**DN 15 presettable radiator valve, straight**

**Who and why**
- Heating fitters who balance two-pipe systems. Each radiator must get its design flow, and the fitter must be able to prove it.

**Use**
- Fitted during construction; a thermostatic head follows later. Until then it opens and shuts by hand, without tools, in 3 turns or fewer.
- Flow is preset steplessly, with marks to return to. The head keeps its full stroke at every setting.
- Flow is measured in service with the meter's 2 mm needles, without draining. One calibration serves all settings.
- The outermost stem seal can be renewed under pressure.
- The radiator can be taken off without turning pipe or valve.

**Must fit**
- EN 215 series D: 95 ± 2 mm overall, body 66 ± 2 mm.
- Supply pipe Rp1/2; radiator R1/2; outlet G3/4, for customers' existing connectors.
- Spanners 27 and 30 mm; 12 mm radiator key.
- Head: M30 × 1.5, stroke 2 to 3 mm, shut with the stem 11.5 ± 0.3 mm above its bearing face. Up to that point, and without water pressure, the stem pushes back with 50 N at most.
- Finished wall 25 mm behind the pipe axis. The head points into the room, and all service is from there.

**Performance**
- Heating water to 120 °C, up to half glycol, 10 bar.
- Fully open: at least 0.8 m³/h at 1 bar. Lowest setting: 0.15 m³/h or less.

**Business**
- 100,000 a year.
- Factory cost €7 or less.
- Mass 300 g or less, since metal is paid for by weight.

**Maker**
- A fittings manufacturer with foundry, press shop, plastics and rubber moulding, forging, machining, plating and assembly. Outside suppliers cover standard parts, wire goods, sintered parts, die castings, sheet work and surface treatment.

**Design reasoning**

**Getting the water under the disc**

The pipe and the radiator are in line, and the head stands across them. I put the seat in the neck, on the head's axis, so the stem pushes a disc straight down.

The first choice is which side the water comes from. If it came from above, 10 bar on the 9.6 mm contact circle would hold the disc shut with 72 N (72 mm² × 1 MPa). A return spring that could lift it would break the 50 N limit on the head. So the water comes from below and helps to open the valve.

That needs a passage from the inlet to a point beneath the seat. I drill it 9.5 mm wide, sloping down at 24°. Its lower edge comes 18 mm below the pipe axis, so a belly 20 mm deep leaves about 2 mm of wall and clears the finished wall by 5 mm. From the chamber above the seat, a slot leads to the outlet.

**Setting the flow without stealing stroke**

The simplest presetting limits the stem's lift. The lowest flow needs an opening of about 3 mm². Around a 9.6 mm circle that is 3 / (π × 9.6) = 0.1 mm of lift, and the head would have nothing left to control with.

I use a brass sleeve around the disc instead. Its skirt has a full window and a helical lower edge, and turning it covers more or less of the outlet slot. The disc keeps its 2.5 mm stroke at every setting. The slot is 4.8 mm wide and 7.6 mm high, about 31.5 mm² in all. Eight marks stand 45° apart on the neck's face, and a lug on the sleeve meets a stop in the body at each end. Two O-rings on the sleeve's stem seal it, and their friction holds the setting. A key fits over one flat and an index groove, so it goes on one way only.

**One calibration**

Measuring the pressure drop across the whole valve would need a curve for every setting. I measure across a fixed 6 mm orifice below the seat instead, with one tapping in the feed and one in the orifice's throat. Disc and sleeve both lie downstream, so neither changes the calibration.

The orifice has 28 mm². At 1 bar the ideal speed is 14.1 m/s, which gives 1.44 m³/h before losses. With losses I estimate 0.93 m³/h fully open and 0.12 m³/h at the lowest setting. Both still need a flow test.

The ports stand on either side of the neck, tilted 45° toward it, so both face the fitter when the head points into the room. A plain plug would let water out as soon as it was removed. Under each solid screw I therefore put a slit EPDM core, squeezed shut by its bore and held by a pressed-in brass retainer with a 2.5 mm needle guide. The 2.1 mm tapping runs beside the needle, which cannot plug it.

**Stem, spring and site cap**

The stem is 3.95 mm stainless steel. Two O-rings seal it, one in the sleeve and one in a screwed gland. With the gland out, the lower ring holds the water. A single ring would be cheaper but could not be renewed under pressure.

The spring has 1 mm wire, a 6.9 mm mean diameter and 3.5 active coils, so its rate is 70,000 / (8 × 6.9³ × 3.5) = 7.6 N/mm. It gives about 14 N open, 33 N as the disc touches and 38 N with the rubber squeezed 0.6 mm.

For the building phase, a cap on the M30 × 1.5 thread pushes the stem down 1.5 mm a turn. A brass handwheel would not creep, but it adds metal and cost to a temporary job, so I mould the cap in polypropylene. At a working load of 130 N, the 3.45 mm stem tip presses its roof with 14 MPa. That will creep, so the cap has 1.5 mm of travel past first contact to follow up, less 0.6 mm for the disc's squeeze. Near 120 °C polypropylene yields at less than 14 MPa, so an 8 mm steel disc must be moulded into the roof, for 2.6 MPa.

**What €7 does to the metal**

Milled from solid, the body needs a block of about 66.5 × 48 × 43.5 mm, or 1.2 kg of brass. At some €6 to 7 a kilogram that uses up the whole cost aim before any scrap is credited. A cored casting would be lightest and nearest to 300 g, but it needs cores, and cutting seal bores into it can open porosity. I choose a hot forging in CW617N with drilled passages. It is dense and quick to make, but stays solid around the drillings, which puts it over the mass limit.

The forging is nickel-plated first. Then the ends, ports and passages are cut and stay bare. Every passage must be straight and reached through a mouth. The union nut is forged too. The tailpiece, port screws and the insert's brass parts are turned from bar. Gland and port screws share one M9 × 0.75 thread and one O-ring size. Disc and probe seals are moulded in EPDM, which stands hot water and glycol. O-rings, washer and snap ring are bought.

Pressure stresses are low against the brass's yield strength of over 100 MPa. The neck has 2.5 mm of wall outside its M18 thread, so 1 MPa × 9 / 2.5 = 3.6 MPa. The tailpiece has 1.25 mm under its O-ring groove, about 6 MPa.

**Putting it together**

Probe seals, retainers and port screws go into the body. On the bench, the stem gets its snap ring, washer and spring and passes down through the sleeve. The backing plate is pressed on from below, the disc snaps over it, and the gland closes the top. The housing slides over the sleeve, and the whole insert screws into the neck as one cartridge. Tailpiece, nut and cap follow.

**Against the brief**

- Lengths: met at nominal size, 93.5 mm overall, only 0.5 mm above the lower limit, and 66.5 mm body. If the tolerances add up to more, the tailpiece must grow.
- Threads, spanners and key: met. Forging draft takes the nut's flats from 30 to 29.5 mm.
- Head: stroke met at 2.5 mm. The closing height is 11.5 mm nominal, and its tolerance is to be gauged. Push-back is about 33 N from the spring at the closing point, which leaves about 17 N for the stem rings' friction. That is to be measured, and the spring softened if it is more.
- Hand closing: met, 1.7 turns to contact and 2.1 to full squeeze. A cap left shut on a hot valve will creep and need retightening. It is not for shutting off an open hot pipe for long. With the radiator off, that creep could let out scalding water, so I add a bought brass blind cap with an EPDM washer for the G3/4 outlet as an accessory, and the instructions have it screwed on as soon as the tailpiece is out.
- Wall: met, 20 mm behind the axis. Service from the room: met.
- Presetting: met, stepless with full stroke.
- Flow range: estimated inside both limits, to be tested.
- Measuring: one fixed orifice serves all settings. Its calibration and the slit seal's tightness at 10 bar are to be tested.
- Stem seal under pressure: met by layout, but undoing the gland turns the sleeve to fully open, so the setting must be made again.
- Radiator removal: met, though the tailpiece's nose must be drawn back 6 mm.
- 10 bar and 120 °C: stresses are low; tightness is to be tested.
- Mass: missed, about 360 g against 300 g. The solid forging is the cause. Before release its trunk must be slimmed beside the drillings, and the mass worked out again. If 300 g stays out of reach, will the buyer pay for the extra metal or for a cored casting?
- Cost: not costed. Forging, the moulded cap and the shared thread and ring serve it. Metal, work and bought parts must be added up before release. The processes suit 100,000 a year.

Two more weak spots: the nut has only about 1.4 mm of wall over its thread relief, and cap and nut each carry their load on about three full turns. The nut must still be worked out for tightening and the cap for 130 N when hot, with longer threads or a shallower relief if they fail.

The model doesn't yet have three changes: it still has the unslimmed trunk, and lacks the steel disc in the cap and the blind cap.

design.py (build123d, millimetres) builds the pieces and their assembly, and ends with product, the parts list, where each made piece names the folder of its shop programs. Its other words: bodies: what moves as one, the first standing still; joins: how the copies of a body hold; joints: a tree, each at 0 in the pose drawn; after: joints that move first; holds_by: the pair that keeps a setting, or hand, or load; stops: copies that meet at the end of a range; followers: pushed along until they touch; springs: their two ends; order: each copy with the way it comes from, and how far; show: about six seconds of the product at work; stands: false if it is held, hung or bolted down; mounted: what a wall, door or bench holds; comes_out: pulls right out; part_of: the larger machine; yearly: how many are made in a year; spec: the ratings, loads, sizes and flows of such a product; turn: leaves its place by turning; lead: screwed in along its way.

FILE: design.py
"""Straight thermostatic radiator valve, DN 15, with presetting and two measuring ports."""
from math import atan, cos, degrees, radians, sin, tan

from build123d import *


# Threads: major diameter, pitch, core hole. Cap, nut, housing, gland and port screws engage 3 to 5 turns,
# which bear more than the walls behind them
PIPE = (20.955, 1.814, 18.65)  # ISO 7-1: Rp1/2 in the inlet, R1/2 on the tailpiece
UNION = (26.441, 1.814, 24.3)  # ISO 228: G3/4
HEAD = (30, 1.5, 28.5)  # M30 x 1.5 for a thermostatic head
INSERT = (18, 1, 17)
FINE = (9, 0.75, 8.2)  # gland and port screws
ALLOWANCE = 0.05  # on the diameter: it brings threads into class 6g, or ISO 228 class A, plating included
EDGE = 0.3  # small chamfers
POINT, JIG_POINT = tan(radians(20)), tan(radians(31))  # slopes of 140 and 118 degree drill points

# Body, outside: x along the pipe and z up the neck, from where their axes cross
INLET_X, OUTLET_X, UNION_FROM, BELLY = -37.5, 29, 20.4, 20
RUN_OUT_X, RUN_OUT_W, RUN_OUT_D = 20.2, 1.1, 24  # between the forged lip and the nut, where the union thread runs out
INLET_AF, HEX_CORNER_R, NECK_D, BLEND = 27, 3, 23, 3
COLLAR_Z, HEAD_Z = 17.5, 23.5  # threaded collar and the face that a head bears on
TRUNK = [  # x, height above the axis, depth below it, half width
    (-24, 11.3, 11.6, 11.4), (-20, 11.3, 12, 11.5), (-16, 11.3, 13.6, 11.7), (-12, 11.4, 15.4, 11.8), (-8, 11.8, 17.2, 11.9),
    (-4, 12.6, 19, 12), (0, 13.5, BELLY, 12), (4, 14, 19.4, 12), (8, 13.8, 16.6, 11.9),
    (12, 12.8, 13.4, 11.8), (16, 11.6, 11.9, 11.6), (20, 11.4, 11.8, 11.5), (24, 11.4, 11.8, 11.5)]
INLET_FACE = [(13.4, INLET_X), (15.8, INLET_X + 1.2)]  # radius, x
INLET_SHOULDER = [(15.8, -27), (13.2, -24.8), (13.1, -22.6), (10, -19.5)]
ARROW_X, ARROW_Y = -9.8, 12.3  # tip and top face of the raised flow arrow
ARROW = [(0, 0), (-3.4, 1.6), (-3.4, 0.55), (-8.6, 0.55), (-8.6, -0.55), (-3.4, -0.55), (-3.4, -1.6)]

# Measuring ports, one each side
PORT_Y, PORT_Z, PORT_TILT, SPOT_FACE_D, PORT_D = 18.5, 6.3, 45, 18, 12.4
BOSS_TIP = (2, -0.7, 15.4, 13.8, 6.8)  # out from the face, off its axis, width, height, corner radius
BOSS_ROOT = (6, -2.1, 17.2, 30, 7.5)  # out from the pipe axis, above it, width, height, corner radius
PORT_CORE, PORT_BORE, PORT_FLOOR, NEEDLE_ROOM, NEEDLE_ROOM_D = 8.8, 6.5, 16, 19, 3.2  # depths and bores
TAPPING_D = 2.1  # it runs beside the needle, which cannot plug it
TAPPINGS = [(-2, 23.2), (2, 21.4)]  # off the port's axis, depth: before and behind the orifice's edge

# Body, inside
INLET_THREAD, INLET_DEPTH = 15, 17.5
INSERT_SEAL_D, INSERT_THREAD_Z, LEDGE_Z, CHAMBER_D = 19, 13.5, 12, 14
SEAT_Z, SEAT_D, SEAT_DEPTH, ORIFICE_D, ORIFICE_Z = 1, 9, 2, 6, -13  # the orifice is reamed from under the seat into the feed
CONE_D, NOSE_D, NOSE_DEPTH, OUTLET_D, OUTLET_DEPTH = 22, 19.5, 7, 18, 16
FEED_D, FEED_SLOPE, FEED_Z, FEED_L, FEED_PAST = 9.5, 24, -13, 27, 1.5  # drilling from the inlet down to the orifice
DRAIN_W, DRAIN_H, DRAIN_Z = 4.8, 7.6, 5  # slot from the chamber to the outlet, narrower than one step of the presetting

# O-rings (bore, cord) and their grooves
SPINDLE_RING, PLUG_RING, SLEEVE_RING, INSERT_RING, UNION_RING = (3.8, 1.25), (8, 1), (10.5, 1.5), (16.5, 1.5), (17, 1.5)
GROOVE, SMALL_GROOVE, LAND, GROOVE_WALL = 2, 1.5, 0.8, 0.3
FLARE, SMALL_FLARE, LEAD = 0.5, 0.35, 1.7  # lead-ins open wider than their rings, and are 1.7 times as long as they flare
PLUG_SEAL_D, PLUG_L = 9.6, 5.2  # gland and port screws, under their heads
POCKET_D, POCKET_L, BUSH_BORE, BUSH_T = 6, 2.9, 4.1, 1.2  # each spindle O-ring drops into an open pocket, which a bush then closes

# Cap, from its rim
CAP_Z, CAP_H, CAP_DRAFT = 17.2, 21.8, 1
BAND_D, BAND_H, SKIRT_D, SHOULDER_H, SHOULDER_R = 33.8, 4, 32.4, 14.3, 2
CONE_BASE_D, CONE_TOP_D, CONE_TOP_R = 19.4, 7.4, 2
RIBS, RIB_D, RIB_OUT, RIB_UP = 14, 2, 0.6, 0.3
CAP_ROOF, CAP_SHOULDER, CAP_HOLLOW, CAP_FILLET = 3.5, 2.5, (17.6, 9.6), 0.5
CAP_BORE, CAP_CREST_D, CAP_TURNS, CAP_PLAY = 30.35, 28.9, 5, 0.2  # its moulded thread is low enough to strip off the core
HEAD_ROOT_D, HEAD_ROOT, METRIC = 28.11, 0.25, 60  # form of the M30 x 1.5 thread, 6g

# Union nut from its open end, tailpiece from the outlet face
NUT_X, NUT_AF, NUT_L, NUT_FACE_D = 22, 30, 12.7, 29
NUT_DRAFT = 1.1  # for the forging die
NUT_RELIEF_D, NUT_RELIEF, NUT_HOLE_D = 26.8, 3, 21.5
TAIL_L, TAIL_THREAD, NOTCHES, NOTCH = 27, 12.7, 30, 0.2  # notches in the crests hold the hemp
GAUGE_L, TAPER, FLANKS, PIPE_DEPTH, PIPE_ROOT = 7.7, 1 / 16, 55, 1.16, 0.3  # R1/2 of ISO 7-1: gauge length 6.4 to 10, and 5 more to tighten
TAIL_COLLAR_D, TAIL_COLLAR, NOSE_L, NOSE_BORE, TAIL_BORE = 23.8, 2.5, 6, 14.5, 15
DRIVE_AF, DRIVE_BORE, DRIVE = 12.1, 12.3, (-1, 11)  # hexagon for a 12 mm radiator key, under collar and shank

# Port screw, a solid plug that is taken out to measure; under it the retainer and the probe seal
SCREW_D, SCREW_SUNK, SOCKET_AF, SOCKET_DEPTH = 11.7, 0.1, 4.06, 3
SCREW_HEAD, SOCKET_BORE = 1.2, 4.1
RETAINER_D, RETAINER_HEAD, RETAINER_L, NEEDLE_GUIDE = 8, 1.5, 2, 2.5  # for the meter's 2 mm needles
SEAL_D, SEAL_H, SEAL_EDGE, SEAL_FUNNEL, SLIT = 7.3, 3.2, 0.5, (1, 0.5), (2.5, 0.02)  # its bore squeezes it 11%, and so shuts the slit

# Insert
CLOSING = 11.5  # the spindle's tip over the bearing face when the disc meets the seat, as an M30 x 1.5 head needs it
STROKE, SQUEEZE, TAKE_UP = 2.5, 0.6, 1.5  # lift; past the seat, the disc gives to a firm hand, and the cap has a whole turn of room
SETTINGS, TICK, OPEN_TICK, TICK_L = 8, 0.25, 0.6, 7
PLAY = 0.1  # of the sleeve, on the diameter and endwise
PRESS = 0.02  # press seats as turned; a straight knurl then raises them by 0.15, and is not drawn
HOUSING_D, HOUSING_FLANGE, HOUSING_AF, HOUSING_THREAD, HOUSING_BORE = 22, 0.5, 19, 9, 13
PILOT, PILOT_PLAY = 1, 0.04  # the housing's flange is let into the neck, which centres it on the chamber
SLEEVE_FLANGE_D, SLEEVE_FLANGE, SLEEVE_H, SLEEVE_GROOVES = 16.8, 1, 18, (3.5, 7.5)
KEY_FLAT, KEY_H, INDEX_D, INDEX_AT = 5.6, 3, 1.6, 6.7  # one flat and the index groove: the setting key goes on one way only
TRACK_D, TRACK_H, LUG_R, LUG_FILLET, LUG_AT, STOP_AT = 16.9, 2.2, 2, 1.6, 6.35, 9.05  # the sleeve's lug meets the body's stop at settings 8 and 1
SKIRT_L, SKIRT_BORE, GUIDE_D = 10, 12.2, 4
WINDOW_H = 6.9  # setting 8 bares the whole drain, 31 mm2: Kvs about 0.93
RAMP, RAMP_H = (15, 335), 5.1  # angles and fall of the helical edge: 23 mm2 at setting 7, down to 3 mm2 and Kv 0.12 at setting 1
GLAND_D, GLAND_FLANGE, GLAND_AF, GLAND_H = 11, 0.5, 10, 2.4
SPINDLE_D, TIP_D, TIP_L, PIN_D, PIN_L = 3.95, 3.45, 0.8, 2, 2.4
PLATE_D, PLATE_T, HUB_D, PLATE_H, BARB_NECK_D, BARB_D, BARB_L = 10, 1.2, 8, 3.2, 3.2, 4.6, 1.2
DISC_D, DISC_RIM, DISC_NOSE_D, DISC_SLOPE = 10.5, 2.5, 5, 20
WASHER = (4.3, 8, 0.5)  # ISO 7092 M4
CLIP, CLIP_GROOVE = (3.2, 7, 0.6), 0.65  # DIN 6799
SPRING_D, WIRE, COILS, SPRING_FREE, SPRING_L = 7.9, 1, 3.5, 12.2, 10.3  # its length fully open; about 14 N there, and 33 N shut

# Places that follow from the sizes
PIPE_PLANE = Plane((0, 0, 0), x_dir=(0, 0, -1), z_dir=(0, -1, 0))  # its upright is the pipe axis
PORT = Plane((0, -PORT_Y, PORT_Z), x_dir=(1, 0, 0), z_dir=(0, -cos(radians(PORT_TILT)), sin(radians(PORT_TILT))))
PORTS = [PORT.location, Rot(Z=180) * PORT.location]
TO_SEAT = CAP_Z + CAP_H - CAP_ROOF - HEAD_Z - CLOSING  # the cap stands this far short of shutting the valve
PUSHED = STROKE - TO_SEAT
SEAT_EDGE = SEAT_D / 2 + EDGE
SPINDLE_Z = SEAT_Z + TO_SEAT + (DISC_D / 2 - SEAT_EDGE) * tan(radians(DISC_SLOPE)) + DISC_RIM + PLATE_H
SPINDLE_L = CAP_Z + CAP_H - CAP_ROOF - SPINDLE_Z
ROOF = SPINDLE_Z + PUSHED - LEDGE_Z
SPRING_SEAT = ROOF + POCKET_L + LAND
SPRING_Z, GLAND_Z = LEDGE_Z + SPRING_SEAT, LEDGE_Z + SLEEVE_H
CLIP_SEAT = SPRING_SEAT - ROOF + SPRING_L + WASHER[2]
DISC_H = DISC_RIM + (DISC_D - DISC_NOSE_D) / 2 * tan(radians(DISC_SLOPE))
BARB_Z = -PLATE_H - DISC_H
FLANGE_TOP = PLAY + SLEEVE_FLANGE
HOUSING_L = HEAD_Z - LEDGE_Z - FLANGE_TOP
HOUSING_H = CAP_Z + SHOULDER_H - CAP_SHOULDER - TO_SEAT - TAKE_UP - HEAD_Z
SKIRT_R, RAMP_R, STEP = (CHAMBER_D - PLAY) / 2, (CHAMBER_D + SKIRT_BORE) / 4, 360 / SETTINGS
PLUG_THREAD = PLUG_L + 1.5 * FINE[1]
PORT_SEAT = SCREW_SUNK + SCREW_HEAD
PORT_STEP = PORT_CORE + (FINE[2] - PORT_BORE) / 2 * JIG_POINT
SEAL_DEPTH = PORT_CORE + RETAINER_L + SEAL_H
NUT_SHOULDER = OUTLET_X + TAIL_COLLAR - NUT_X
TAIL_END_D = PIPE[0] - GAUGE_L * TAPER
HEAD_R, HEAD_START, CAP_LEAN = (HEAD[0] - ALLOWANCE) / 2, COLLAR_Z - 1, tan(radians(CAP_DRAFT))
# The lower wall of each O-ring groove
NOSE_GROOVE, PLUG_GROOVE, INSERT_GROOVE = 1 - NOSE_L, -GROOVE_WALL - SMALL_GROOVE, -PILOT - GROOVE_WALL - GROOVE

# Turned outlines: radius, height along the axis
OUTLET_END = [(UNION[0] / 2 - 1.2, OUTLET_X), (UNION[0] / 2, OUTLET_X - 1.2), (UNION[0] / 2, UNION_FROM), (UNION[0] / 2 - 3, UNION_FROM - 3)]
COLLAR = [(HEAD[0] / 2 - 1.1, HEAD_Z), (HEAD_R, HEAD_Z - 1), (HEAD_R, COLLAR_Z + 0.6), (NECK_D / 2, COLLAR_Z)]
NECK_MOUTH = [(HOUSING_D / 2, HEAD_Z), (HOUSING_D / 2, HEAD_Z - PILOT), (INSERT_SEAL_D / 2 + FLARE, HEAD_Z - PILOT),
              (INSERT_SEAL_D / 2, HEAD_Z - PILOT - LEAD * FLARE), (INSERT_SEAL_D / 2, HEAD_Z + INSERT_GROOVE), (INSERT[0] / 2, HEAD_Z + INSERT_GROOVE - 0.5)]
NECK_BORE = [(INSERT[2] / 2, LEDGE_Z), (CHAMBER_D / 2, LEDGE_Z), (CHAMBER_D / 2, SEAT_Z), (SEAT_EDGE, SEAT_Z), (SEAT_D / 2, SEAT_Z - EDGE)]
ORIFICE = [(SEAT_D / 2, SEAT_Z - SEAT_DEPTH), (ORIFICE_D / 2, SEAT_Z - SEAT_DEPTH - (SEAT_D - ORIFICE_D) / 2 * POINT), (ORIFICE_D / 2, ORIFICE_Z)]
INLET_MOUTH = [(PIPE[0] / 2 + EDGE, INLET_X), (PIPE[0] / 2, INLET_X + EDGE)]
OUTLET_BORE = [(CONE_D / 2, OUTLET_X), (NOSE_D / 2, OUTLET_X - (CONE_D - NOSE_D) / 2), (NOSE_D / 2, OUTLET_X - NOSE_DEPTH),
               (OUTLET_D / 2, OUTLET_X - NOSE_DEPTH)]
CAP_WALL, CAP_CREST = ([(d / 2 - z * CAP_LEAN, z) for z in (0, (CAP_TURNS + 1.5) * HEAD[1])] for d in (CAP_BORE, CAP_CREST_D))
CAP_INSIDE = [*CAP_WALL, (CAP_CREST_D / 2, SHOULDER_H - CAP_SHOULDER),
              (CAP_HOLLOW[0] / 2, SHOULDER_H - CAP_SHOULDER), (CAP_HOLLOW[1] / 2, CAP_H - CAP_ROOF)]
NUT_CHAMFERS = [(NUT_FACE_D / 2, 0), (NUT_FACE_D / 2 + 3, 3), (NUT_FACE_D / 2 + 3, NUT_L - 1.5), (NUT_FACE_D / 2, NUT_L)]
TAIL_NOSE = [(NOSE_D / 2 - 0.5, -NOSE_L), (NOSE_D / 2 - 0.05, 0.45 - NOSE_L), (NOSE_D / 2 - 0.05, (NOSE_D - CONE_D) / 2 - 0.05),
             (TAIL_COLLAR_D / 2, (TAIL_COLLAR_D - CONE_D) / 2)]
TAIL_SHANK = [(TAIL_END_D / 2 - 1.2, TAIL_L), (TAIL_END_D / 2 + 0.6 * TAPER, TAIL_L - 1.2), (PIPE[0] / 2, TAIL_L - GAUGE_L),
              (PIPE[0] / 2, TAIL_COLLAR), (TAIL_COLLAR_D / 2, TAIL_COLLAR)]
TAIL_INSIDE = [(TAIL_BORE / 2, TAIL_L), (TAIL_BORE / 2, DRIVE[1]), (DRIVE_BORE / 2, DRIVE[1] - (TAIL_BORE - DRIVE_BORE) / 2 * POINT),
               (DRIVE_BORE / 2, DRIVE[0] + (NOSE_BORE - DRIVE_BORE) / 2 * POINT), (NOSE_BORE / 2, DRIVE[0]), (NOSE_BORE / 2, -NOSE_L)]
PLUG = [(FINE[0] / 2 - 0.5, -PLUG_L), (FINE[0] / 2, 0.5 - PLUG_L), (FINE[0] / 2, -GROOVE_WALL), (PLUG_SEAL_D / 2 - 0.05, -GROOVE_WALL), (PLUG_SEAL_D / 2 - 0.05, 0)]
PLUG_MOUTH = [(PLUG_SEAL_D / 2 + SMALL_FLARE, 0), (PLUG_SEAL_D / 2, -LEAD * SMALL_FLARE), (PLUG_SEAL_D / 2, PLUG_GROOVE), (FINE[0] / 2, PLUG_GROOVE - EDGE)]
POCKET = [(POCKET_D / 2 + 0.2, 0), (POCKET_D / 2, EDGE), (POCKET_D / 2, POCKET_L), (GUIDE_D / 2, POCKET_L)]
SCREW = [*PLUG, (SCREW_D / 2, 0), (SCREW_D / 2, SCREW_HEAD - EDGE), (SCREW_D / 2 - EDGE, SCREW_HEAD)]
RETAINER = [(PORT_BORE / 2 - 0.1, -RETAINER_L), ((PORT_BORE + PRESS) / 2, EDGE - RETAINER_L), ((PORT_BORE + PRESS) / 2, PORT_CORE - PORT_STEP + PRESS / 2 * JIG_POINT),
            (RETAINER_D / 2, (RETAINER_D - FINE[2]) / 2 * JIG_POINT), (RETAINER_D / 2, RETAINER_HEAD)]
HOUSING = [(INSERT_RING[0] / 2 - EDGE, -HOUSING_L), (INSERT_RING[0] / 2, EDGE - HOUSING_L), (INSERT_RING[0] / 2, -HOUSING_THREAD),
           (INSERT[0] / 2, 0.75 - HOUSING_THREAD), (INSERT[0] / 2, INSERT_GROOVE + GROOVE), (INSERT_SEAL_D / 2 - 0.1, INSERT_GROOVE + GROOVE),
           (INSERT_SEAL_D / 2 - 0.1, -PILOT), (HOUSING_D / 2 - 0.2, -PILOT), ((HOUSING_D - PILOT_PLAY) / 2, 0.2 - PILOT),
           ((HOUSING_D - PILOT_PLAY) / 2, HOUSING_H - 0.6), (HOUSING_D / 2 - 1, HOUSING_H)]
HOUSING_INSIDE = [(HOUSING_BORE / 2 + FLARE, -HOUSING_L), (HOUSING_BORE / 2, LEAD * FLARE - HOUSING_L), (HOUSING_BORE / 2, HOUSING_H)]
SLEEVE_STEM = [((HOUSING_BORE - PLAY) / 2 - 0.2, SLEEVE_H), ((HOUSING_BORE - PLAY) / 2, SLEEVE_H - 0.2),
               ((HOUSING_BORE - PLAY) / 2, FLANGE_TOP), (SLEEVE_FLANGE_D / 2, FLANGE_TOP)]
SLEEVE_SKIRT = [(SKIRT_R - EDGE, -SKIRT_L), (SKIRT_R, EDGE - SKIRT_L), (SKIRT_R, PLAY), (SLEEVE_FLANGE_D / 2, PLAY)]
GLAND = [*PLUG, (GLAND_D / 2, 0), (GLAND_D / 2, GLAND_H - (GLAND_D - GLAND_AF) / 2), (GLAND_AF / 2, GLAND_H)]
BUSH = [(POCKET_D / 2 - 0.1, BUSH_T), ((POCKET_D + PRESS) / 2, BUSH_T - 0.2), ((POCKET_D + PRESS) / 2, 0)]
SPINDLE_END = [(PIN_D / 2 - 0.1, -PIN_L), ((PIN_D + PRESS) / 2, EDGE - PIN_L), ((PIN_D + PRESS) / 2, 0), (TIP_D / 2, 0), (SPINDLE_D / 2, TIP_L)]
SPINDLE_TIP = [(TIP_D / 2, SPINDLE_L), (SPINDLE_D / 2, SPINDLE_L - TIP_L)]
PLATE = [(HUB_D / 2, 0), (HUB_D / 2, PLATE_T - PLATE_H), (PLATE_D / 2, PLATE_T - PLATE_H)]
BARB = [(BARB_NECK_D / 2 - 0.4, BARB_Z - BARB_L), (BARB_D / 2, BARB_Z - EDGE), (BARB_D / 2, -PLATE_H), (PLATE_D / 2, -PLATE_H)]
DOWN_FEED = Vector(1, 0, 0).rotate(Axis.Y, FEED_SLOPE)
FEED = Plane(Vector(0, 0, FEED_Z) + DOWN_FEED * (FEED_PAST - FEED_L), z_dir=DOWN_FEED)


def section(points, plane=Plane.XZ):
    """The face between an outline and its axis, ready to revolve."""
    ends = [(0, z) for r, z in (points[-1], points[0]) if r]
    with BuildSketch(plane) as sketch:
        Polygon(*points, *ends, align=None)
    return sketch.sketch


def band(inner, outer, z, width, plane=Plane.XZ):
    """The section of a ring or groove, from z upward."""
    with BuildSketch(plane) as sketch, Locations((inner / 2, z)):
        Rectangle((outer - inner) / 2, width, align=Align.MIN)
    return sketch.sketch


def drill_end(d, z, way=-1, point=POINT):
    """The bottom of a drilled hole whose full diameter ends at z."""
    return [(d / 2, z), (0, z + way * d / 2 * point)]


def thread_end(thread, z):
    """The step from an inside thread to its core hole."""
    return [(thread[0] / 2, z), (thread[2] / 2, z)]


def raised(points, by):
    """An outline, moved along its axis."""
    return [(r, z + by) for r, z in points]


def plug_hole(z):
    """Lead-in, seal bore and thread for a gland or port screw whose head bears at z."""
    return raised([*PLUG_MOUTH, *thread_end(FINE, -PLUG_THREAD)], z)


def make_thread_turn(z, pitch, root, flat, deep, flanks, taper=0):
    """One turn of a thread from z upward: a trapezoid that stands on the radius root and widens outward."""
    with BuildPart() as turn:
        with BuildLine():
            Helix(pitch, pitch, root, center=(0, 0, z), cone_angle=-degrees(atan(taper / 2)))
        with BuildSketch(Plane.XZ), Locations((root + deep / 2, z)):
            Trapezoid(flat + 2 * deep * tan(radians(flanks / 2)), deep, 90 - flanks / 2, rotation=90)
        sweep(is_frenet=True)
    return turn.part

def make_body_outside(port_stock=0):
    """The body before it is bored: trunk, neck, bosses and ends, blended as they are forged."""
    with BuildPart() as inlet:
        with BuildSketch(PIPE_PLANE) as outline:
            Polygon((0, INLET_X), *INLET_FACE, *INLET_SHOULDER, (0, INLET_SHOULDER[-1][1]), align=None)
            fillet(outline.vertices().sort_by(Axis.Y)[5], 2.5)
        revolve(axis=Axis.X)
        with BuildSketch(Plane.YZ) as hexagon:
            RegularPolygon(INLET_AF / 2, 6, major_radius=False, rotation=30)
            fillet(hexagon.vertices(), HEX_CORNER_R)
        extrude(amount=INLET_X, mode=Mode.INTERSECT)
        fillet(inlet.edges().filter_by_position(Axis.X, INLET_SHOULDER[0][1], INLET_SHOULDER[1][1] - 0.1), 1.5)  # where the flats end
    with BuildPart() as boss:
        for plane, (out, up, *size) in ((PORT, BOSS_TIP), (Plane.XZ, BOSS_ROOT)):
            with BuildSketch(plane.offset(out)), Locations((0, up)):
                RectangleRounded(*size)
        loft()
    with BuildPart() as body:
        for x, above, below, half in TRUNK:
            with BuildSketch(Plane((x, 0, (above - below) / 2), x_dir=(0, 0, -1), z_dir=(1, 0, 0))):
                Ellipse((above + below) / 2, half)
        loft()
        revolve(section([(NECK_D / 2, -BLEND), (NECK_D / 2, COLLAR_Z)]))
        fillet(body.edges(Select.NEW), BLEND)
        for side in (0, 180):
            add(boss.part, rotation=(0, 0, side))
            fillet(body.edges(Select.NEW), BLEND)
        add(inlet.part)
        fillet(body.edges(Select.NEW), BLEND)
        revolve(section(OUTLET_END, PIPE_PLANE), Axis.X)
        fillet(body.edges(Select.NEW), BLEND)
        revolve(section(COLLAR))
        fillet(body.edges().filter_by_position(Axis.Z, COLLAR_Z - 0.1, COLLAR_Z + 0.1).filter_by(GeomType.CIRCLE), 2)
        with BuildSketch(*[Plane(port).offset(port_stock) for port in PORTS]):
            Circle(SPOT_FACE_D / 2)
        extrude(amount=2 * BOSS_TIP[0], mode=Mode.SUBTRACT)
        with BuildSketch(Plane.XZ.offset(ARROW_Y)), Locations((ARROW_X, 0)):  # flow arrow
            Polygon(*ARROW, align=None)
        extrude(amount=-1.5, taper=-10)
    return body.part

def make_body():
    neck = [*NECK_MOUTH, *thread_end(INSERT, INSERT_THREAD_Z), *NECK_BORE, *ORIFICE]
    inlet = [*INLET_MOUTH, *thread_end(PIPE, INLET_X + INLET_THREAD), *drill_end(PIPE[2], INLET_X + INLET_DEPTH, 1)]
    outlet = [*OUTLET_BORE, *drill_end(OUTLET_D, OUTLET_X - OUTLET_DEPTH)]
    port = [(PORT_D / 2, 0), (PORT_D / 2, -PORT_SEAT), *plug_hole(-PORT_SEAT), (FINE[2] / 2, -PORT_CORE), (PORT_BORE / 2, -PORT_STEP),
            (PORT_BORE / 2, -PORT_FLOOR), (NEEDLE_ROOM_D / 2, -PORT_FLOOR), *drill_end(NEEDLE_ROOM_D, -NEEDLE_ROOM)]
    with BuildPart() as body:
        add(make_body_outside())
        for k in range(round((HEAD_Z - HEAD_START) / HEAD[1]) + 1):  # head thread, in which the cap's moulded ridge runs
            add(make_thread_turn(HEAD_START + k * HEAD[1], HEAD[1], HEAD_ROOT_D / 2, HEAD_ROOT, 1, METRIC), mode=Mode.SUBTRACT)
        revolve(band(RUN_OUT_D, UNION[0], RUN_OUT_X, RUN_OUT_W, PIPE_PLANE), Axis.X, mode=Mode.SUBTRACT)
        revolve(section(neck), mode=Mode.SUBTRACT)
        for bore in (inlet, outlet):
            revolve(section(bore, PIPE_PLANE), Axis.X, mode=Mode.SUBTRACT)
        revolve(FEED * section([(FEED_D / 2, 0), *drill_end(FEED_D, FEED_L, 1, JIG_POINT)]), Axis(FEED.location), mode=Mode.SUBTRACT)
        with BuildSketch(Plane.YZ), Locations((0, DRAIN_Z)):
            SlotOverall(DRAIN_H, DRAIN_W, rotation=90)
        extrude(amount=OUTLET_X - NOSE_DEPTH, mode=Mode.SUBTRACT)
        for place, (off, depth) in zip(PORTS, TAPPINGS):
            revolve(place * section(port), Axis(place), mode=Mode.SUBTRACT)
            with Locations(place * Pos(0, off, -PORT_FLOOR)):
                Hole(TAPPING_D / 2, depth - PORT_FLOOR)
        with BuildSketch(Plane.XY.offset(LEDGE_Z)) as track:  # the sleeve's lug runs round it, from one side of the stop to the other
            Circle(TRACK_D / 2)
            with Locations((STOP_AT, 0)):
                Circle(LUG_R, mode=Mode.SUBTRACT)
            fillet(track.vertices().filter_by(lambda corner: abs(corner.Y) > 1), LUG_FILLET)
        extrude(amount=-TRACK_H, mode=Mode.SUBTRACT)
        for k in range(SETTINGS):  # presetting scale; the bold tick, toward the outlet, is 8, fully open
            side = (TICK if k else OPEN_TICK) * 2 ** 0.5
            with Locations(Rot(Z=k * STEP) * Pos(HEAD[0] / 2, 0, HEAD_Z)):
                Box(TICK_L, side, side, rotation=(45, 0, 0), mode=Mode.SUBTRACT)
    return body.part


def make_cap_outside():
    rib_r, rib_z = SKIRT_D / 2 + RIB_OUT - RIB_D / 2, SHOULDER_H + RIB_UP - RIB_D / 2
    with BuildPart() as rib:
        with BuildLine(Plane.XZ) as path:
            FilletPolyline((rib_r + (BAND_H - 1) * CAP_LEAN, 1), (rib_r - (rib_z - BAND_H) * CAP_LEAN, rib_z), (CONE_BASE_D / 2 - 1, rib_z),
                           radius=SHOULDER_R - 0.4)
        with BuildSketch(Plane(path.line @ 0, z_dir=path.line % 0)):
            Circle(RIB_D / 2)
        sweep()
    with BuildPart() as cap:
        with BuildSketch(Plane.XZ) as outline:
            Polygon((0, 0), (BAND_D / 2, 0), (BAND_D / 2 - BAND_H / 3 * CAP_LEAN, BAND_H / 3), (BAND_D / 2 - 0.25, BAND_H), (SKIRT_D / 2, BAND_H),
                    (SKIRT_D / 2 - (SHOULDER_H - BAND_H) * CAP_LEAN, SHOULDER_H), (CONE_BASE_D / 2, SHOULDER_H), (CONE_TOP_D / 2, CAP_H), (0, CAP_H), align=None)
            fillet(outline.vertices().group_by(Axis.Y)[-2].sort_by(Axis.X)[-1], SHOULDER_R)
            fillet(outline.vertices().group_by(Axis.Y)[-2].sort_by(Axis.X)[0], CAP_FILLET)
            fillet(outline.vertices().group_by(Axis.Y)[-1].sort_by(Axis.X)[-1], CONE_TOP_R)
        revolve()
        with PolarLocations(0, RIBS, start_angle=-90):
            add(rib.part)
    return cap.part


def make_cap_core():
    with BuildPart() as core:
        revolve(section(CAP_INSIDE))
        fillet(core.edges().filter_by(GeomType.CIRCLE).filter_by_position(Axis.Z, SHOULDER_H - CAP_SHOULDER, CAP_H), CAP_FILLET)
        for k in range(1, CAP_TURNS + 1):
            add(make_thread_turn(HEAD_START - CAP_Z + k * HEAD[1], HEAD[1], HEAD_ROOT_D / 2, HEAD_ROOT - CAP_PLAY, 1.2, METRIC), mode=Mode.SUBTRACT)
        revolve(section(CAP_CREST))
    return core.part


def make_cap():
    with BuildPart() as cap:
        add(make_cap_outside())
        add(make_cap_core(), mode=Mode.SUBTRACT)
    return cap.part


def make_union_nut():
    with BuildPart() as nut:
        with BuildSketch() as hexagon:
            RegularPolygon(NUT_AF / 2, 6, major_radius=False, rotation=30)
            fillet(hexagon.vertices(), HEX_CORNER_R)
        extrude(amount=NUT_L, taper=NUT_DRAFT)
        revolve(section(NUT_CHAMFERS), mode=Mode.INTERSECT)
        revolve(section([(UNION[0] / 2 + EDGE, 0), (UNION[0] / 2, EDGE), (UNION[0] / 2, NUT_SHOULDER), (NUT_HOLE_D / 2, NUT_SHOULDER),
                         (NUT_HOLE_D / 2, NUT_L)]), mode=Mode.SUBTRACT)
        revolve(band(UNION[2], NUT_RELIEF_D, NUT_SHOULDER - NUT_RELIEF, NUT_RELIEF), mode=Mode.SUBTRACT)
    return nut.part


def make_tailpiece():
    with BuildPart() as tail:
        revolve(section(TAIL_NOSE + TAIL_SHANK[::-1]))
        with Locations((0, 0, TAIL_L - GAUGE_L)), PolarLocations(PIPE[0] / 2, NOTCHES), Locations(Rot(Y=-degrees(atan(TAPER / 2))) * Pos(Z=GAUGE_L - TAIL_THREAD + 1)):
            Cylinder(NOTCH, TAIL_THREAD, align=(Align.CENTER, Align.CENTER, Align.MIN), mode=Mode.SUBTRACT)
        for k in range(round(TAIL_THREAD / PIPE[1]) + 1):
            left = TAIL_THREAD - k * PIPE[1]
            root = (TAIL_END_D + left * TAPER) / 2 - PIPE_DEPTH
            add(make_thread_turn(TAIL_L - left, PIPE[1], root, PIPE_ROOT, PIPE_DEPTH + 0.1, FLANKS, TAPER), mode=Mode.SUBTRACT)
        revolve(band(UNION_RING[0], NOSE_D, NOSE_GROOVE, GROOVE), mode=Mode.SUBTRACT)
        revolve(section(TAIL_INSIDE), mode=Mode.SUBTRACT)
        with BuildSketch(Plane.XY.offset(DRIVE[0])):
            RegularPolygon(DRIVE_AF / 2, 6, major_radius=False)
        extrude(amount=DRIVE[1] - DRIVE[0], mode=Mode.SUBTRACT)
    return tail.part


def make_port_screw():
    socket = [(SOCKET_BORE / 2 + EDGE, 0), (SOCKET_BORE / 2, -EDGE), *drill_end(SOCKET_BORE, -SOCKET_DEPTH - 0.5)]
    with BuildPart() as screw:
        revolve(section(SCREW))
        revolve(band(PLUG_RING[0], FINE[0], PLUG_GROOVE, SMALL_GROOVE), mode=Mode.SUBTRACT)
        revolve(section(raised(socket, SCREW_HEAD)), mode=Mode.SUBTRACT)
        with BuildSketch(Plane.XY.offset(SCREW_HEAD)):
            RegularPolygon(SOCKET_AF / 2, 6, major_radius=False)
        extrude(amount=-SOCKET_DEPTH, mode=Mode.SUBTRACT)
    return screw.part


def make_retainer():
    """Holds the probe seal in when the port screw is out, and guides the needle."""
    with BuildPart() as retainer:
        revolve(section(RETAINER))
        with Locations((0, 0, RETAINER_HEAD)):
            CounterSinkHole(NEEDLE_GUIDE / 2, NEEDLE_GUIDE, counter_sink_angle=90)
    return retainer.part


def make_probe_seal(slit=True):
    """A rubber core with a funnel at each end and a knife slit between them, drawn as moulded: its bore squeezes it, and leaves room for the needle."""
    end = [(0, SEAL_FUNNEL[1]), (SEAL_FUNNEL[0], 0), (SEAL_D / 2 - SEAL_EDGE, 0), (SEAL_D / 2, SEAL_EDGE)]
    with BuildPart() as seal:
        revolve(section(end + [(r, SEAL_H - z) for r, z in end[::-1]]))
        if slit:
            Box(*SLIT, 2 * SEAL_H, mode=Mode.SUBTRACT)
    return seal.part


def make_housing():
    with BuildPart() as housing:
        revolve(section(HOUSING))
        revolve(section(HOUSING_INSIDE), mode=Mode.SUBTRACT)
        revolve(band(INSERT_RING[0], INSERT[0], INSERT_GROOVE, GROOVE), mode=Mode.SUBTRACT)
        with BuildSketch(Plane.XY.offset(HOUSING_FLANGE)):
            Circle(HOUSING_D)
            RegularPolygon(HOUSING_AF / 2, 6, major_radius=False, mode=Mode.SUBTRACT)
        extrude(amount=HOUSING_H, mode=Mode.SUBTRACT)
    return housing.part


def make_sleeve():
    """Presetting sleeve: the helical edge of its skirt covers more or less of the drain."""
    with BuildPart() as ramp:
        with BuildLine():
            Helix(RAMP_H * 360 / (RAMP[1] - RAMP[0]), RAMP_H, RAMP_R, center=(0, 0, -SKIRT_L), lefthand=True)
        with BuildSketch(Plane.XZ), Locations((RAMP_R, -SKIRT_L)):
            Rectangle(2, WINDOW_H, align=(Align.CENTER, Align.MAX))
        sweep(is_frenet=True)
    with BuildPart() as sleeve:
        revolve(section(SLEEVE_STEM + SLEEVE_SKIRT[::-1]))
        with BuildSketch(Pos(Z=PLAY) * Rot(Z=-STEP / 2)) as lug:
            Circle(SKIRT_R)
            with Locations((LUG_AT, 0)):
                Circle(LUG_R)
            fillet(lug.vertices().filter_by(lambda corner: abs(corner.Y) > 1), LUG_FILLET)
        extrude(amount=-TRACK_H)
        for z in SLEEVE_GROOVES:
            revolve(band(SLEEVE_RING[0], HOUSING_BORE, z, GROOVE), mode=Mode.SUBTRACT)
        revolve(section([*plug_hole(SLEEVE_H), (FINE[2] / 2, SPRING_SEAT), (GUIDE_D / 2, SPRING_SEAT), *raised(POCKET[::-1], ROOF),
                         (SKIRT_BORE / 2, ROOF), (SKIRT_BORE / 2, -SKIRT_L)]), mode=Mode.SUBTRACT)
        add(ramp.part, rotation=(0, 0, RAMP[1]), mode=Mode.SUBTRACT)
        with Locations((0, 0, -SKIRT_L)):  # window
            Box(CHAMBER_D, DRAIN_W, WINDOW_H, align=(Align.MIN, Align.CENTER, Align.MIN), mode=Mode.SUBTRACT)
        with BuildSketch(Plane.XY.offset(SLEEVE_H)):  # flat for the setting key, and index groove
            with Locations((-KEY_FLAT, 0)):
                Rectangle(HOUSING_BORE, HOUSING_BORE, align=(Align.MAX, Align.CENTER))
            with Locations((INDEX_AT, 0)):
                Circle(INDEX_D / 2)
        extrude(amount=-KEY_H, mode=Mode.SUBTRACT)
    return sleeve.part

def make_gland():
    with BuildPart() as gland:
        revolve(section(GLAND))
        revolve(band(PLUG_RING[0], FINE[0], PLUG_GROOVE, SMALL_GROOVE), mode=Mode.SUBTRACT)
        revolve(section([*raised(POCKET, -PLUG_L), (GUIDE_D / 2, GLAND_H)]), mode=Mode.SUBTRACT)
        with BuildSketch(Plane.XY.offset(GLAND_FLANGE)):
            Circle(GLAND_D)
            RegularPolygon(GLAND_AF / 2, 6, major_radius=False, mode=Mode.SUBTRACT)
        extrude(amount=GLAND_H, mode=Mode.SUBTRACT)
    return gland.part


def make_bush():
    """Closes an O-ring's pocket from the wet side, so the water does not load it."""
    with BuildPart() as bush:
        revolve(section(BUSH))
        Hole(BUSH_BORE / 2)
    return bush.part


def make_spindle():
    with BuildPart() as spindle:
        revolve(section(SPINDLE_END + SPINDLE_TIP[::-1]))
        revolve(band(CLIP[0], SPINDLE_D, CLIP_SEAT + CLIP[2] - CLIP_GROOVE, CLIP_GROOVE), mode=Mode.SUBTRACT)
    return spindle.part


def make_backing_plate():
    with BuildPart() as plate:
        revolve(section(PLATE + BARB[::-1]))
        revolve(band(BARB_NECK_D, BARB_D, BARB_Z, DISC_H), mode=Mode.SUBTRACT)
        revolve(section([(PIN_D / 2, 0), *drill_end(PIN_D, -PIN_L - 0.2)]), mode=Mode.SUBTRACT)  # blind, so that no water passes the disc
    return plate.part


def make_disc():
    with BuildPart() as disc:
        revolve(section([(DISC_D / 2, 0), (DISC_D / 2, -DISC_RIM), (DISC_NOSE_D / 2, -DISC_H)]))
        Hole(BARB_NECK_D / 2 - 0.1)
    return disc.part

def make_spring():
    with BuildPart() as spring:
        revolve(band(SPRING_D - 2 * WIRE, SPRING_D, 0, SPRING_L - PUSHED))
    return spring.part


def make_washer():
    with BuildPart() as washer:
        revolve(band(WASHER[0], WASHER[1], 0, WASHER[2]))
    return washer.part


def make_snap_ring():
    with BuildPart() as ring:
        revolve(band(CLIP[0], CLIP[1], 0, CLIP[2]))
        Box(CLIP[1], 0.85 * CLIP[0], CLIP[2], align=(Align.MIN, Align.CENTER, Align.MIN), mode=Mode.SUBTRACT)
    return ring.part


def make_o_ring(bore, cord):
    with BuildPart() as ring:
        Torus((bore + cord) / 2, cord / 2)
    return ring.part


if __name__ == "__main__":
    valve = Pos(Z=BELLY)
    union = valve * Pos(X=OUTLET_X) * Rot(Y=90)
    screws = [valve * port * Pos(Z=-PORT_SEAT) for port in PORTS]
    sleeve, gland, spindle = (valve * Pos(Z=z) for z in (LEDGE_Z, GLAND_Z, SPINDLE_Z))
    pockets = [sleeve * Pos(Z=ROOF), gland * Pos(Z=-PLUG_L)]
    port_screw, retainer, probe_seal, bush = make_port_screw(), make_retainer(), make_probe_seal(), make_bush()
    plug_ring = Pos(Z=PLUG_GROOVE + SMALL_GROOVE / 2) * make_o_ring(*PLUG_RING)
    sleeve_ring = Pos(Z=GROOVE / 2) * make_o_ring(*SLEEVE_RING)
    spindle_ring = Pos(Z=(BUSH_T + POCKET_L) / 2) * make_o_ring(*SPINDLE_RING)
    assembly = Compound(children=[
        valve * make_body(),  # Body-1
        valve * Pos(Z=CAP_Z) * make_cap(),  # Cap-1
        union * Pos(Z=NUT_X - OUTLET_X) * make_union_nut(),  # Union nut-1
        union * Rot(Z=-110) * make_tailpiece(),  # Tailpiece-1
        union * Pos(Z=NOSE_GROOVE + GROOVE / 2) * make_o_ring(*UNION_RING),  # Union O-ring-1
        *[place * port_screw for place in screws],  # Port screw
        *[place * plug_ring for place in screws],  # Port O-ring
        *[valve * port * Pos(Z=-PORT_CORE) * retainer for port in PORTS],  # Seal retainer
        *[valve * port * Pos(Z=-SEAL_DEPTH) * probe_seal for port in PORTS],  # Probe seal
        valve * Pos(Z=HEAD_Z) * make_housing(),  # Insert housing-1
        valve * Pos(Z=HEAD_Z + INSERT_GROOVE + GROOVE / 2) * make_o_ring(*INSERT_RING),  # Insert O-ring-1
        sleeve * make_sleeve(),  # Presetting sleeve-1
        sleeve * Pos(Z=SLEEVE_GROOVES[0]) * sleeve_ring,  # Sleeve O-ring-1
        sleeve * Pos(Z=SLEEVE_GROOVES[1]) * sleeve_ring,  # Friction O-ring-1
        *[place * spindle_ring for place in pockets],  # Spindle O-ring
        *[place * bush for place in pockets],  # Seal bush
        valve * Pos(Z=SPRING_Z) * make_spring(),  # Spring-1
        spindle * make_spindle(),  # Spindle-1
        spindle * Pos(Z=CLIP_SEAT - WASHER[2]) * make_washer(),  # Washer-1
        spindle * Pos(Z=CLIP_SEAT) * make_snap_ring(),  # Snap ring-1
        spindle * make_backing_plate(),  # Backing plate-1
        spindle * Pos(Z=-PLATE_H) * make_disc(),  # Valve disc-1
        gland * make_gland(),  # Gland-1
        gland * plug_ring,  # Gland O-ring-1
    ])


def made(folder, material, finish, *threads):
    return {"folder": folder, "material": material, "finish": finish, "threads": list(threads)}


def threaded(male, size, start, end, place=Location()):
    return {"male": male, "d": size[0], "pitch": size[1], "from": (place * Pos(Z=start)).position, "to": (place * Pos(Z=end)).position}


def o_ring(size):
    return {"bought": "ORING {}x{}".format(*size), "material": "rubber EPDM", "finish": "black rubber"}


def put(copy, way, travel):
    return {"put": [copy], "from": way, "travel": travel}


BRASS = "brass CW617N"
UP, DOWN, OUT = [0, 0, 1], [0, 0, -1], [1, 0, 0]
TIGHT, SHUT, OPEN = (360 * lift / HEAD[1] for lift in (-TO_SEAT - SQUEEZE, -TO_SEAT - SQUEEZE / 2, PUSHED))  # angles of the cap
OFF = 360 * CAP_H / HEAD[1]
UNDONE = 360 * (OUTLET_X - NUT_X) / UNION[1]  # the union nut is off its thread
UNPLUGGED, LOWEST = 360 * (PORT_SEAT + PLUG_L) / FINE[1], STEP - 360
PORT_AXES = [Axis(Pos(Z=BELLY) * port) for port in PORTS]
product = {
    "name": "Straight thermostatic radiator valve DN 15",
    "yearly": 100000,
    "stands": False, "part_of": "radiator heating circuit",
    "mounted": ["Body-1"],  # it hangs between the supply pipe in the body and the radiator on the tailpiece
    "pieces": {
        "Body": made("body", BRASS, "nickel",
                     threaded(False, PIPE, INLET_X, INLET_X + INLET_THREAD, Rot(Y=90)), threaded(True, UNION, RUN_OUT_X + RUN_OUT_W, OUTLET_X, Rot(Y=90)),
                     threaded(True, HEAD, COLLAR_Z, HEAD_Z), threaded(False, INSERT, INSERT_THREAD_Z, HEAD_Z + INSERT_GROOVE),
                     *[threaded(False, FINE, PLUG_GROOVE - PORT_SEAT, -PLUG_THREAD - PORT_SEAT, port) for port in PORTS]),
        "Cap": made("cap", "PP", "#62bb08 plastic"),
        "Union nut": made("union_nut", BRASS, "nickel", threaded(False, UNION, 0, NUT_SHOULDER - NUT_RELIEF)),
        "Tailpiece": made("tailpiece", BRASS, "nickel", threaded(True, PIPE, TAIL_L - TAIL_THREAD, TAIL_L)),  # tapers 1:16
        "Port screw": made("port_screw", BRASS, "nickel", threaded(True, FINE, -PLUG_L, PLUG_GROOVE)),
        "Seal retainer": made("retainer", BRASS, "brass"),
        "Probe seal": made("probe_seal", "rubber EPDM", "black rubber"),
        "Insert housing": made("housing", BRASS, "brass", threaded(True, INSERT, -HOUSING_THREAD, INSERT_GROOVE)),
        "Presetting sleeve": made("sleeve", BRASS, "brass", threaded(False, FINE, SLEEVE_H - PLUG_THREAD, SLEEVE_H + PLUG_GROOVE)),
        "Gland": made("gland", BRASS, "brass", threaded(True, FINE, -PLUG_L, PLUG_GROOVE)),
        "Seal bush": made("bush", BRASS, "brass"),
        "Spindle": made("spindle", "stainless steel 303", "stainless steel"),
        "Backing plate": made("backing_plate", BRASS, "brass"),
        "Valve disc": made("disc", "rubber EPDM", "black rubber"),
        "Spring": made("spring", "stainless spring steel 301", "stainless steel"),
        "Washer": {"bought": "ISO7092 M4", "material": "stainless steel 304", "finish": "stainless steel"},
        "Snap ring": {"bought": "DIN6799 3.2", "material": "stainless spring steel 301", "finish": "stainless steel"},
        "Union O-ring": o_ring(UNION_RING), "Port O-ring": o_ring(PLUG_RING), "Insert O-ring": o_ring(INSERT_RING),
        "Sleeve O-ring": o_ring(SLEEVE_RING), "Spindle O-ring": o_ring(SPINDLE_RING), "Gland O-ring": o_ring(PLUG_RING),
        "Friction O-ring": o_ring(SLEEVE_RING)},
    "bodies": {
        "body": ["Body-1"],
        "cap": ["Cap-1"],
        "union nut": ["Union nut-1"],
        "tailpiece": ["Tailpiece-1", "Union O-ring-1"],
        "sleeve": ["Presetting sleeve-1", "Sleeve O-ring-1", "Friction O-ring-1", "Spindle O-ring-1", "Seal bush-1", "Spring-1",
                   "Gland-1", "Gland O-ring-1", "Spindle O-ring-2", "Seal bush-2"],
        "spindle": ["Spindle-1", "Washer-1", "Snap ring-1", "Backing plate-1", "Valve disc-1"],
        **{f"port screw {n}": [f"Port screw-{n}", f"Port O-ring-{n}"] for n in (1, 2)}},
    "joins": [["Seal retainer-1", "Body-1", "press"], ["Seal retainer-2", "Body-1", "press"], ["Seal bush-1", "Presetting sleeve-1", "press"],
              ["Seal bush-2", "Gland-1", "press"], ["Backing plate-1", "Spindle-1", "press"],  # these seats are knurled
              ["Probe seal-1", "Body-1", "press"], ["Probe seal-2", "Body-1", "press"], ["Valve disc-1", "Backing plate-1", "snap"]],
    "joints": [
        {"name": "cap", "type": "screw", "on": "body", "moves": "cap", "at": [0, 0, BELLY + HEAD_Z], "axis": UP, "pitch": HEAD[1],
         "range": [TIGHT, OFF], "comes_out": True},
        {"name": "presetting", "type": "hinge", "on": "body", "moves": "sleeve", "at": [0, 0, BELLY + LEDGE_Z], "axis": UP,
         "range": [LOWEST, 0], "holds_by": ["Friction O-ring-1", "Insert housing-1"]},
        # The spindle is round, and free to turn as well
        {"name": "stroke", "type": "slide", "on": "sleeve", "moves": "spindle", "at": [0, 0, BELLY + SPINDLE_Z], "axis": UP,
         "range": [-TO_SEAT - SQUEEZE, PUSHED]},
        {"name": "union", "type": "screw", "on": "body", "moves": "union nut", "at": [OUTLET_X, 0, BELLY], "axis": OUT, "pitch": UNION[1],
         "range": [0, UNDONE], "comes_out": True},
        # The tailpiece swivels as soon as the nut is eased; only to pull it out must the nut be off
        {"name": "tailpiece", "type": "turn-slide", "on": "body", "moves": "tailpiece", "at": [OUTLET_X, 0, BELLY], "axis": OUT,
         "range": {"slide": [0, NOSE_L], "turn": [-180, 180]}, "after": {"union": UNDONE}, "comes_out": True, "holds_by": ["Union nut-1", "Tailpiece-1"]},
        *[{"name": f"port {n}", "type": "screw", "on": "body", "moves": f"port screw {n}", "at": axis.position, "axis": axis.direction,
           "pitch": FINE[1], "range": [0, UNPLUGGED], "comes_out": True} for n, axis in enumerate(PORT_AXES, 1)]],
    "stops": [{"joint": "stroke", "at": PUSHED, "between": ["Backing plate-1", "Presetting sleeve-1"]},
              {"joint": "stroke", "at": -TO_SEAT - SQUEEZE, "between": ["Valve disc-1", "Body-1"]},  # a soft stop, met at the closing dimension
              {"joint": "cap", "at": TIGHT, "between": ["Cap-1", "Spindle-1"]},
              *[{"joint": "presetting", "at": angle, "between": ["Presetting sleeve-1", "Body-1"]} for angle in (LOWEST, 0)]],
    "followers": [{"joint": "stroke", "between": ["Spindle-1", "Cap-1"], "toward": 1}],
    "springs": [{"copy": "Spring-1", "from": ["sleeve", [0, 0, BELLY + SPRING_Z]], "to": ["spindle", [0, 0, BELLY + SPRING_Z + SPRING_L - PUSHED]]}],
    "order": [
        {"put": ["Body-1"]},
        *[step for n, axis in enumerate(PORT_AXES, 1) for step in (
            put(f"Probe seal-{n}", axis.direction, 20), put(f"Seal retainer-{n}", axis.direction, 15),
            {"group": f"port {n}", "steps": [{"put": [f"Port screw-{n}"]}, put(f"Port O-ring-{n}", -axis.direction, 10)]},
            put(f"@port {n}", axis.direction, 10))],
        {"group": "spindle", "steps": [{"put": ["Spindle-1"]}, put("Snap ring-1", [-1, 0, 0], 8), put("Washer-1", DOWN, 25), put("Spring-1", DOWN, 25)]},
        {"group": "gland", "steps": [{"put": ["Gland-1"]}, put("Spindle O-ring-2", DOWN, 6), put("Seal bush-2", DOWN, 6), put("Gland O-ring-1", DOWN, 8)]},
        {"group": "housing", "steps": [{"put": ["Insert housing-1"]}, put("Insert O-ring-1", DOWN, 12)]},
        {"group": "insert", "steps": [
            {"put": ["Presetting sleeve-1"]}, put("Sleeve O-ring-1", UP, 16), put("Friction O-ring-1", UP, 12), put("Spindle O-ring-1", DOWN, 12),
            put("Seal bush-1", DOWN, 12), put("@spindle", UP, 30), put("Backing plate-1", DOWN, 12), put("Valve disc-1", DOWN, 10),
            put("@gland", UP, 15), put("@housing", UP, 28)]},
        put("@insert", UP, 28),
        {"group": "tailpiece", "steps": [{"put": ["Tailpiece-1"]}, put("Union O-ring-1", [-1, 0, 0], 6)]}, put("@tailpiece", OUT, 12),
        put("Union nut-1", OUT, 40), {**put("Cap-1", UP, 25), "lead": HEAD[1], "at": [0, 0, BELLY + HEAD_Z]}],
    "show": [{"move": {"cap": SHUT}, "seconds": 0.5}, {"move": {"cap": OPEN}, "seconds": 1.5}, {"move": {"cap": OFF}, "seconds": 1.5},
             {"move": {"presetting": LOWEST, "port 1": UNPLUGGED, "port 2": UNPLUGGED}, "seconds": 1.5},
             {"move": {"presetting": 0, "port 1": 0, "port 2": 0}, "seconds": 1}, {"move": {"cap": 0}, "seconds": 1}],
    "spec": {
        "size": [OUTLET_X + TAIL_L - INLET_X, None, None],
        "grams": 360,
        "mates": [["Body-1", "G1/2"], ["Body-1", "G3/4"], ["Body-1", "M30x1.5"], ["Tailpiece-1", "G1/2"]],
        "loads": [{"in": "Body-1", "bar": 10}, {"in": "Tailpiece-1", "bar": 10}],
        "work": [{"drive": "cap", "by": "hand", "out": "stroke", "travel": STROKE, "newtons": 130}],  # 10 bar on the seat, and the disc's squeeze
        "flows": [{"of": "water", "bar": 10, "in": [INLET_X + 3, 0, BELLY], "out": [OUTLET_X + TAIL_L - 3, 0, BELLY],
                   "open": {"cap": OPEN}, "shut": {"cap": SHUT}}]},
}
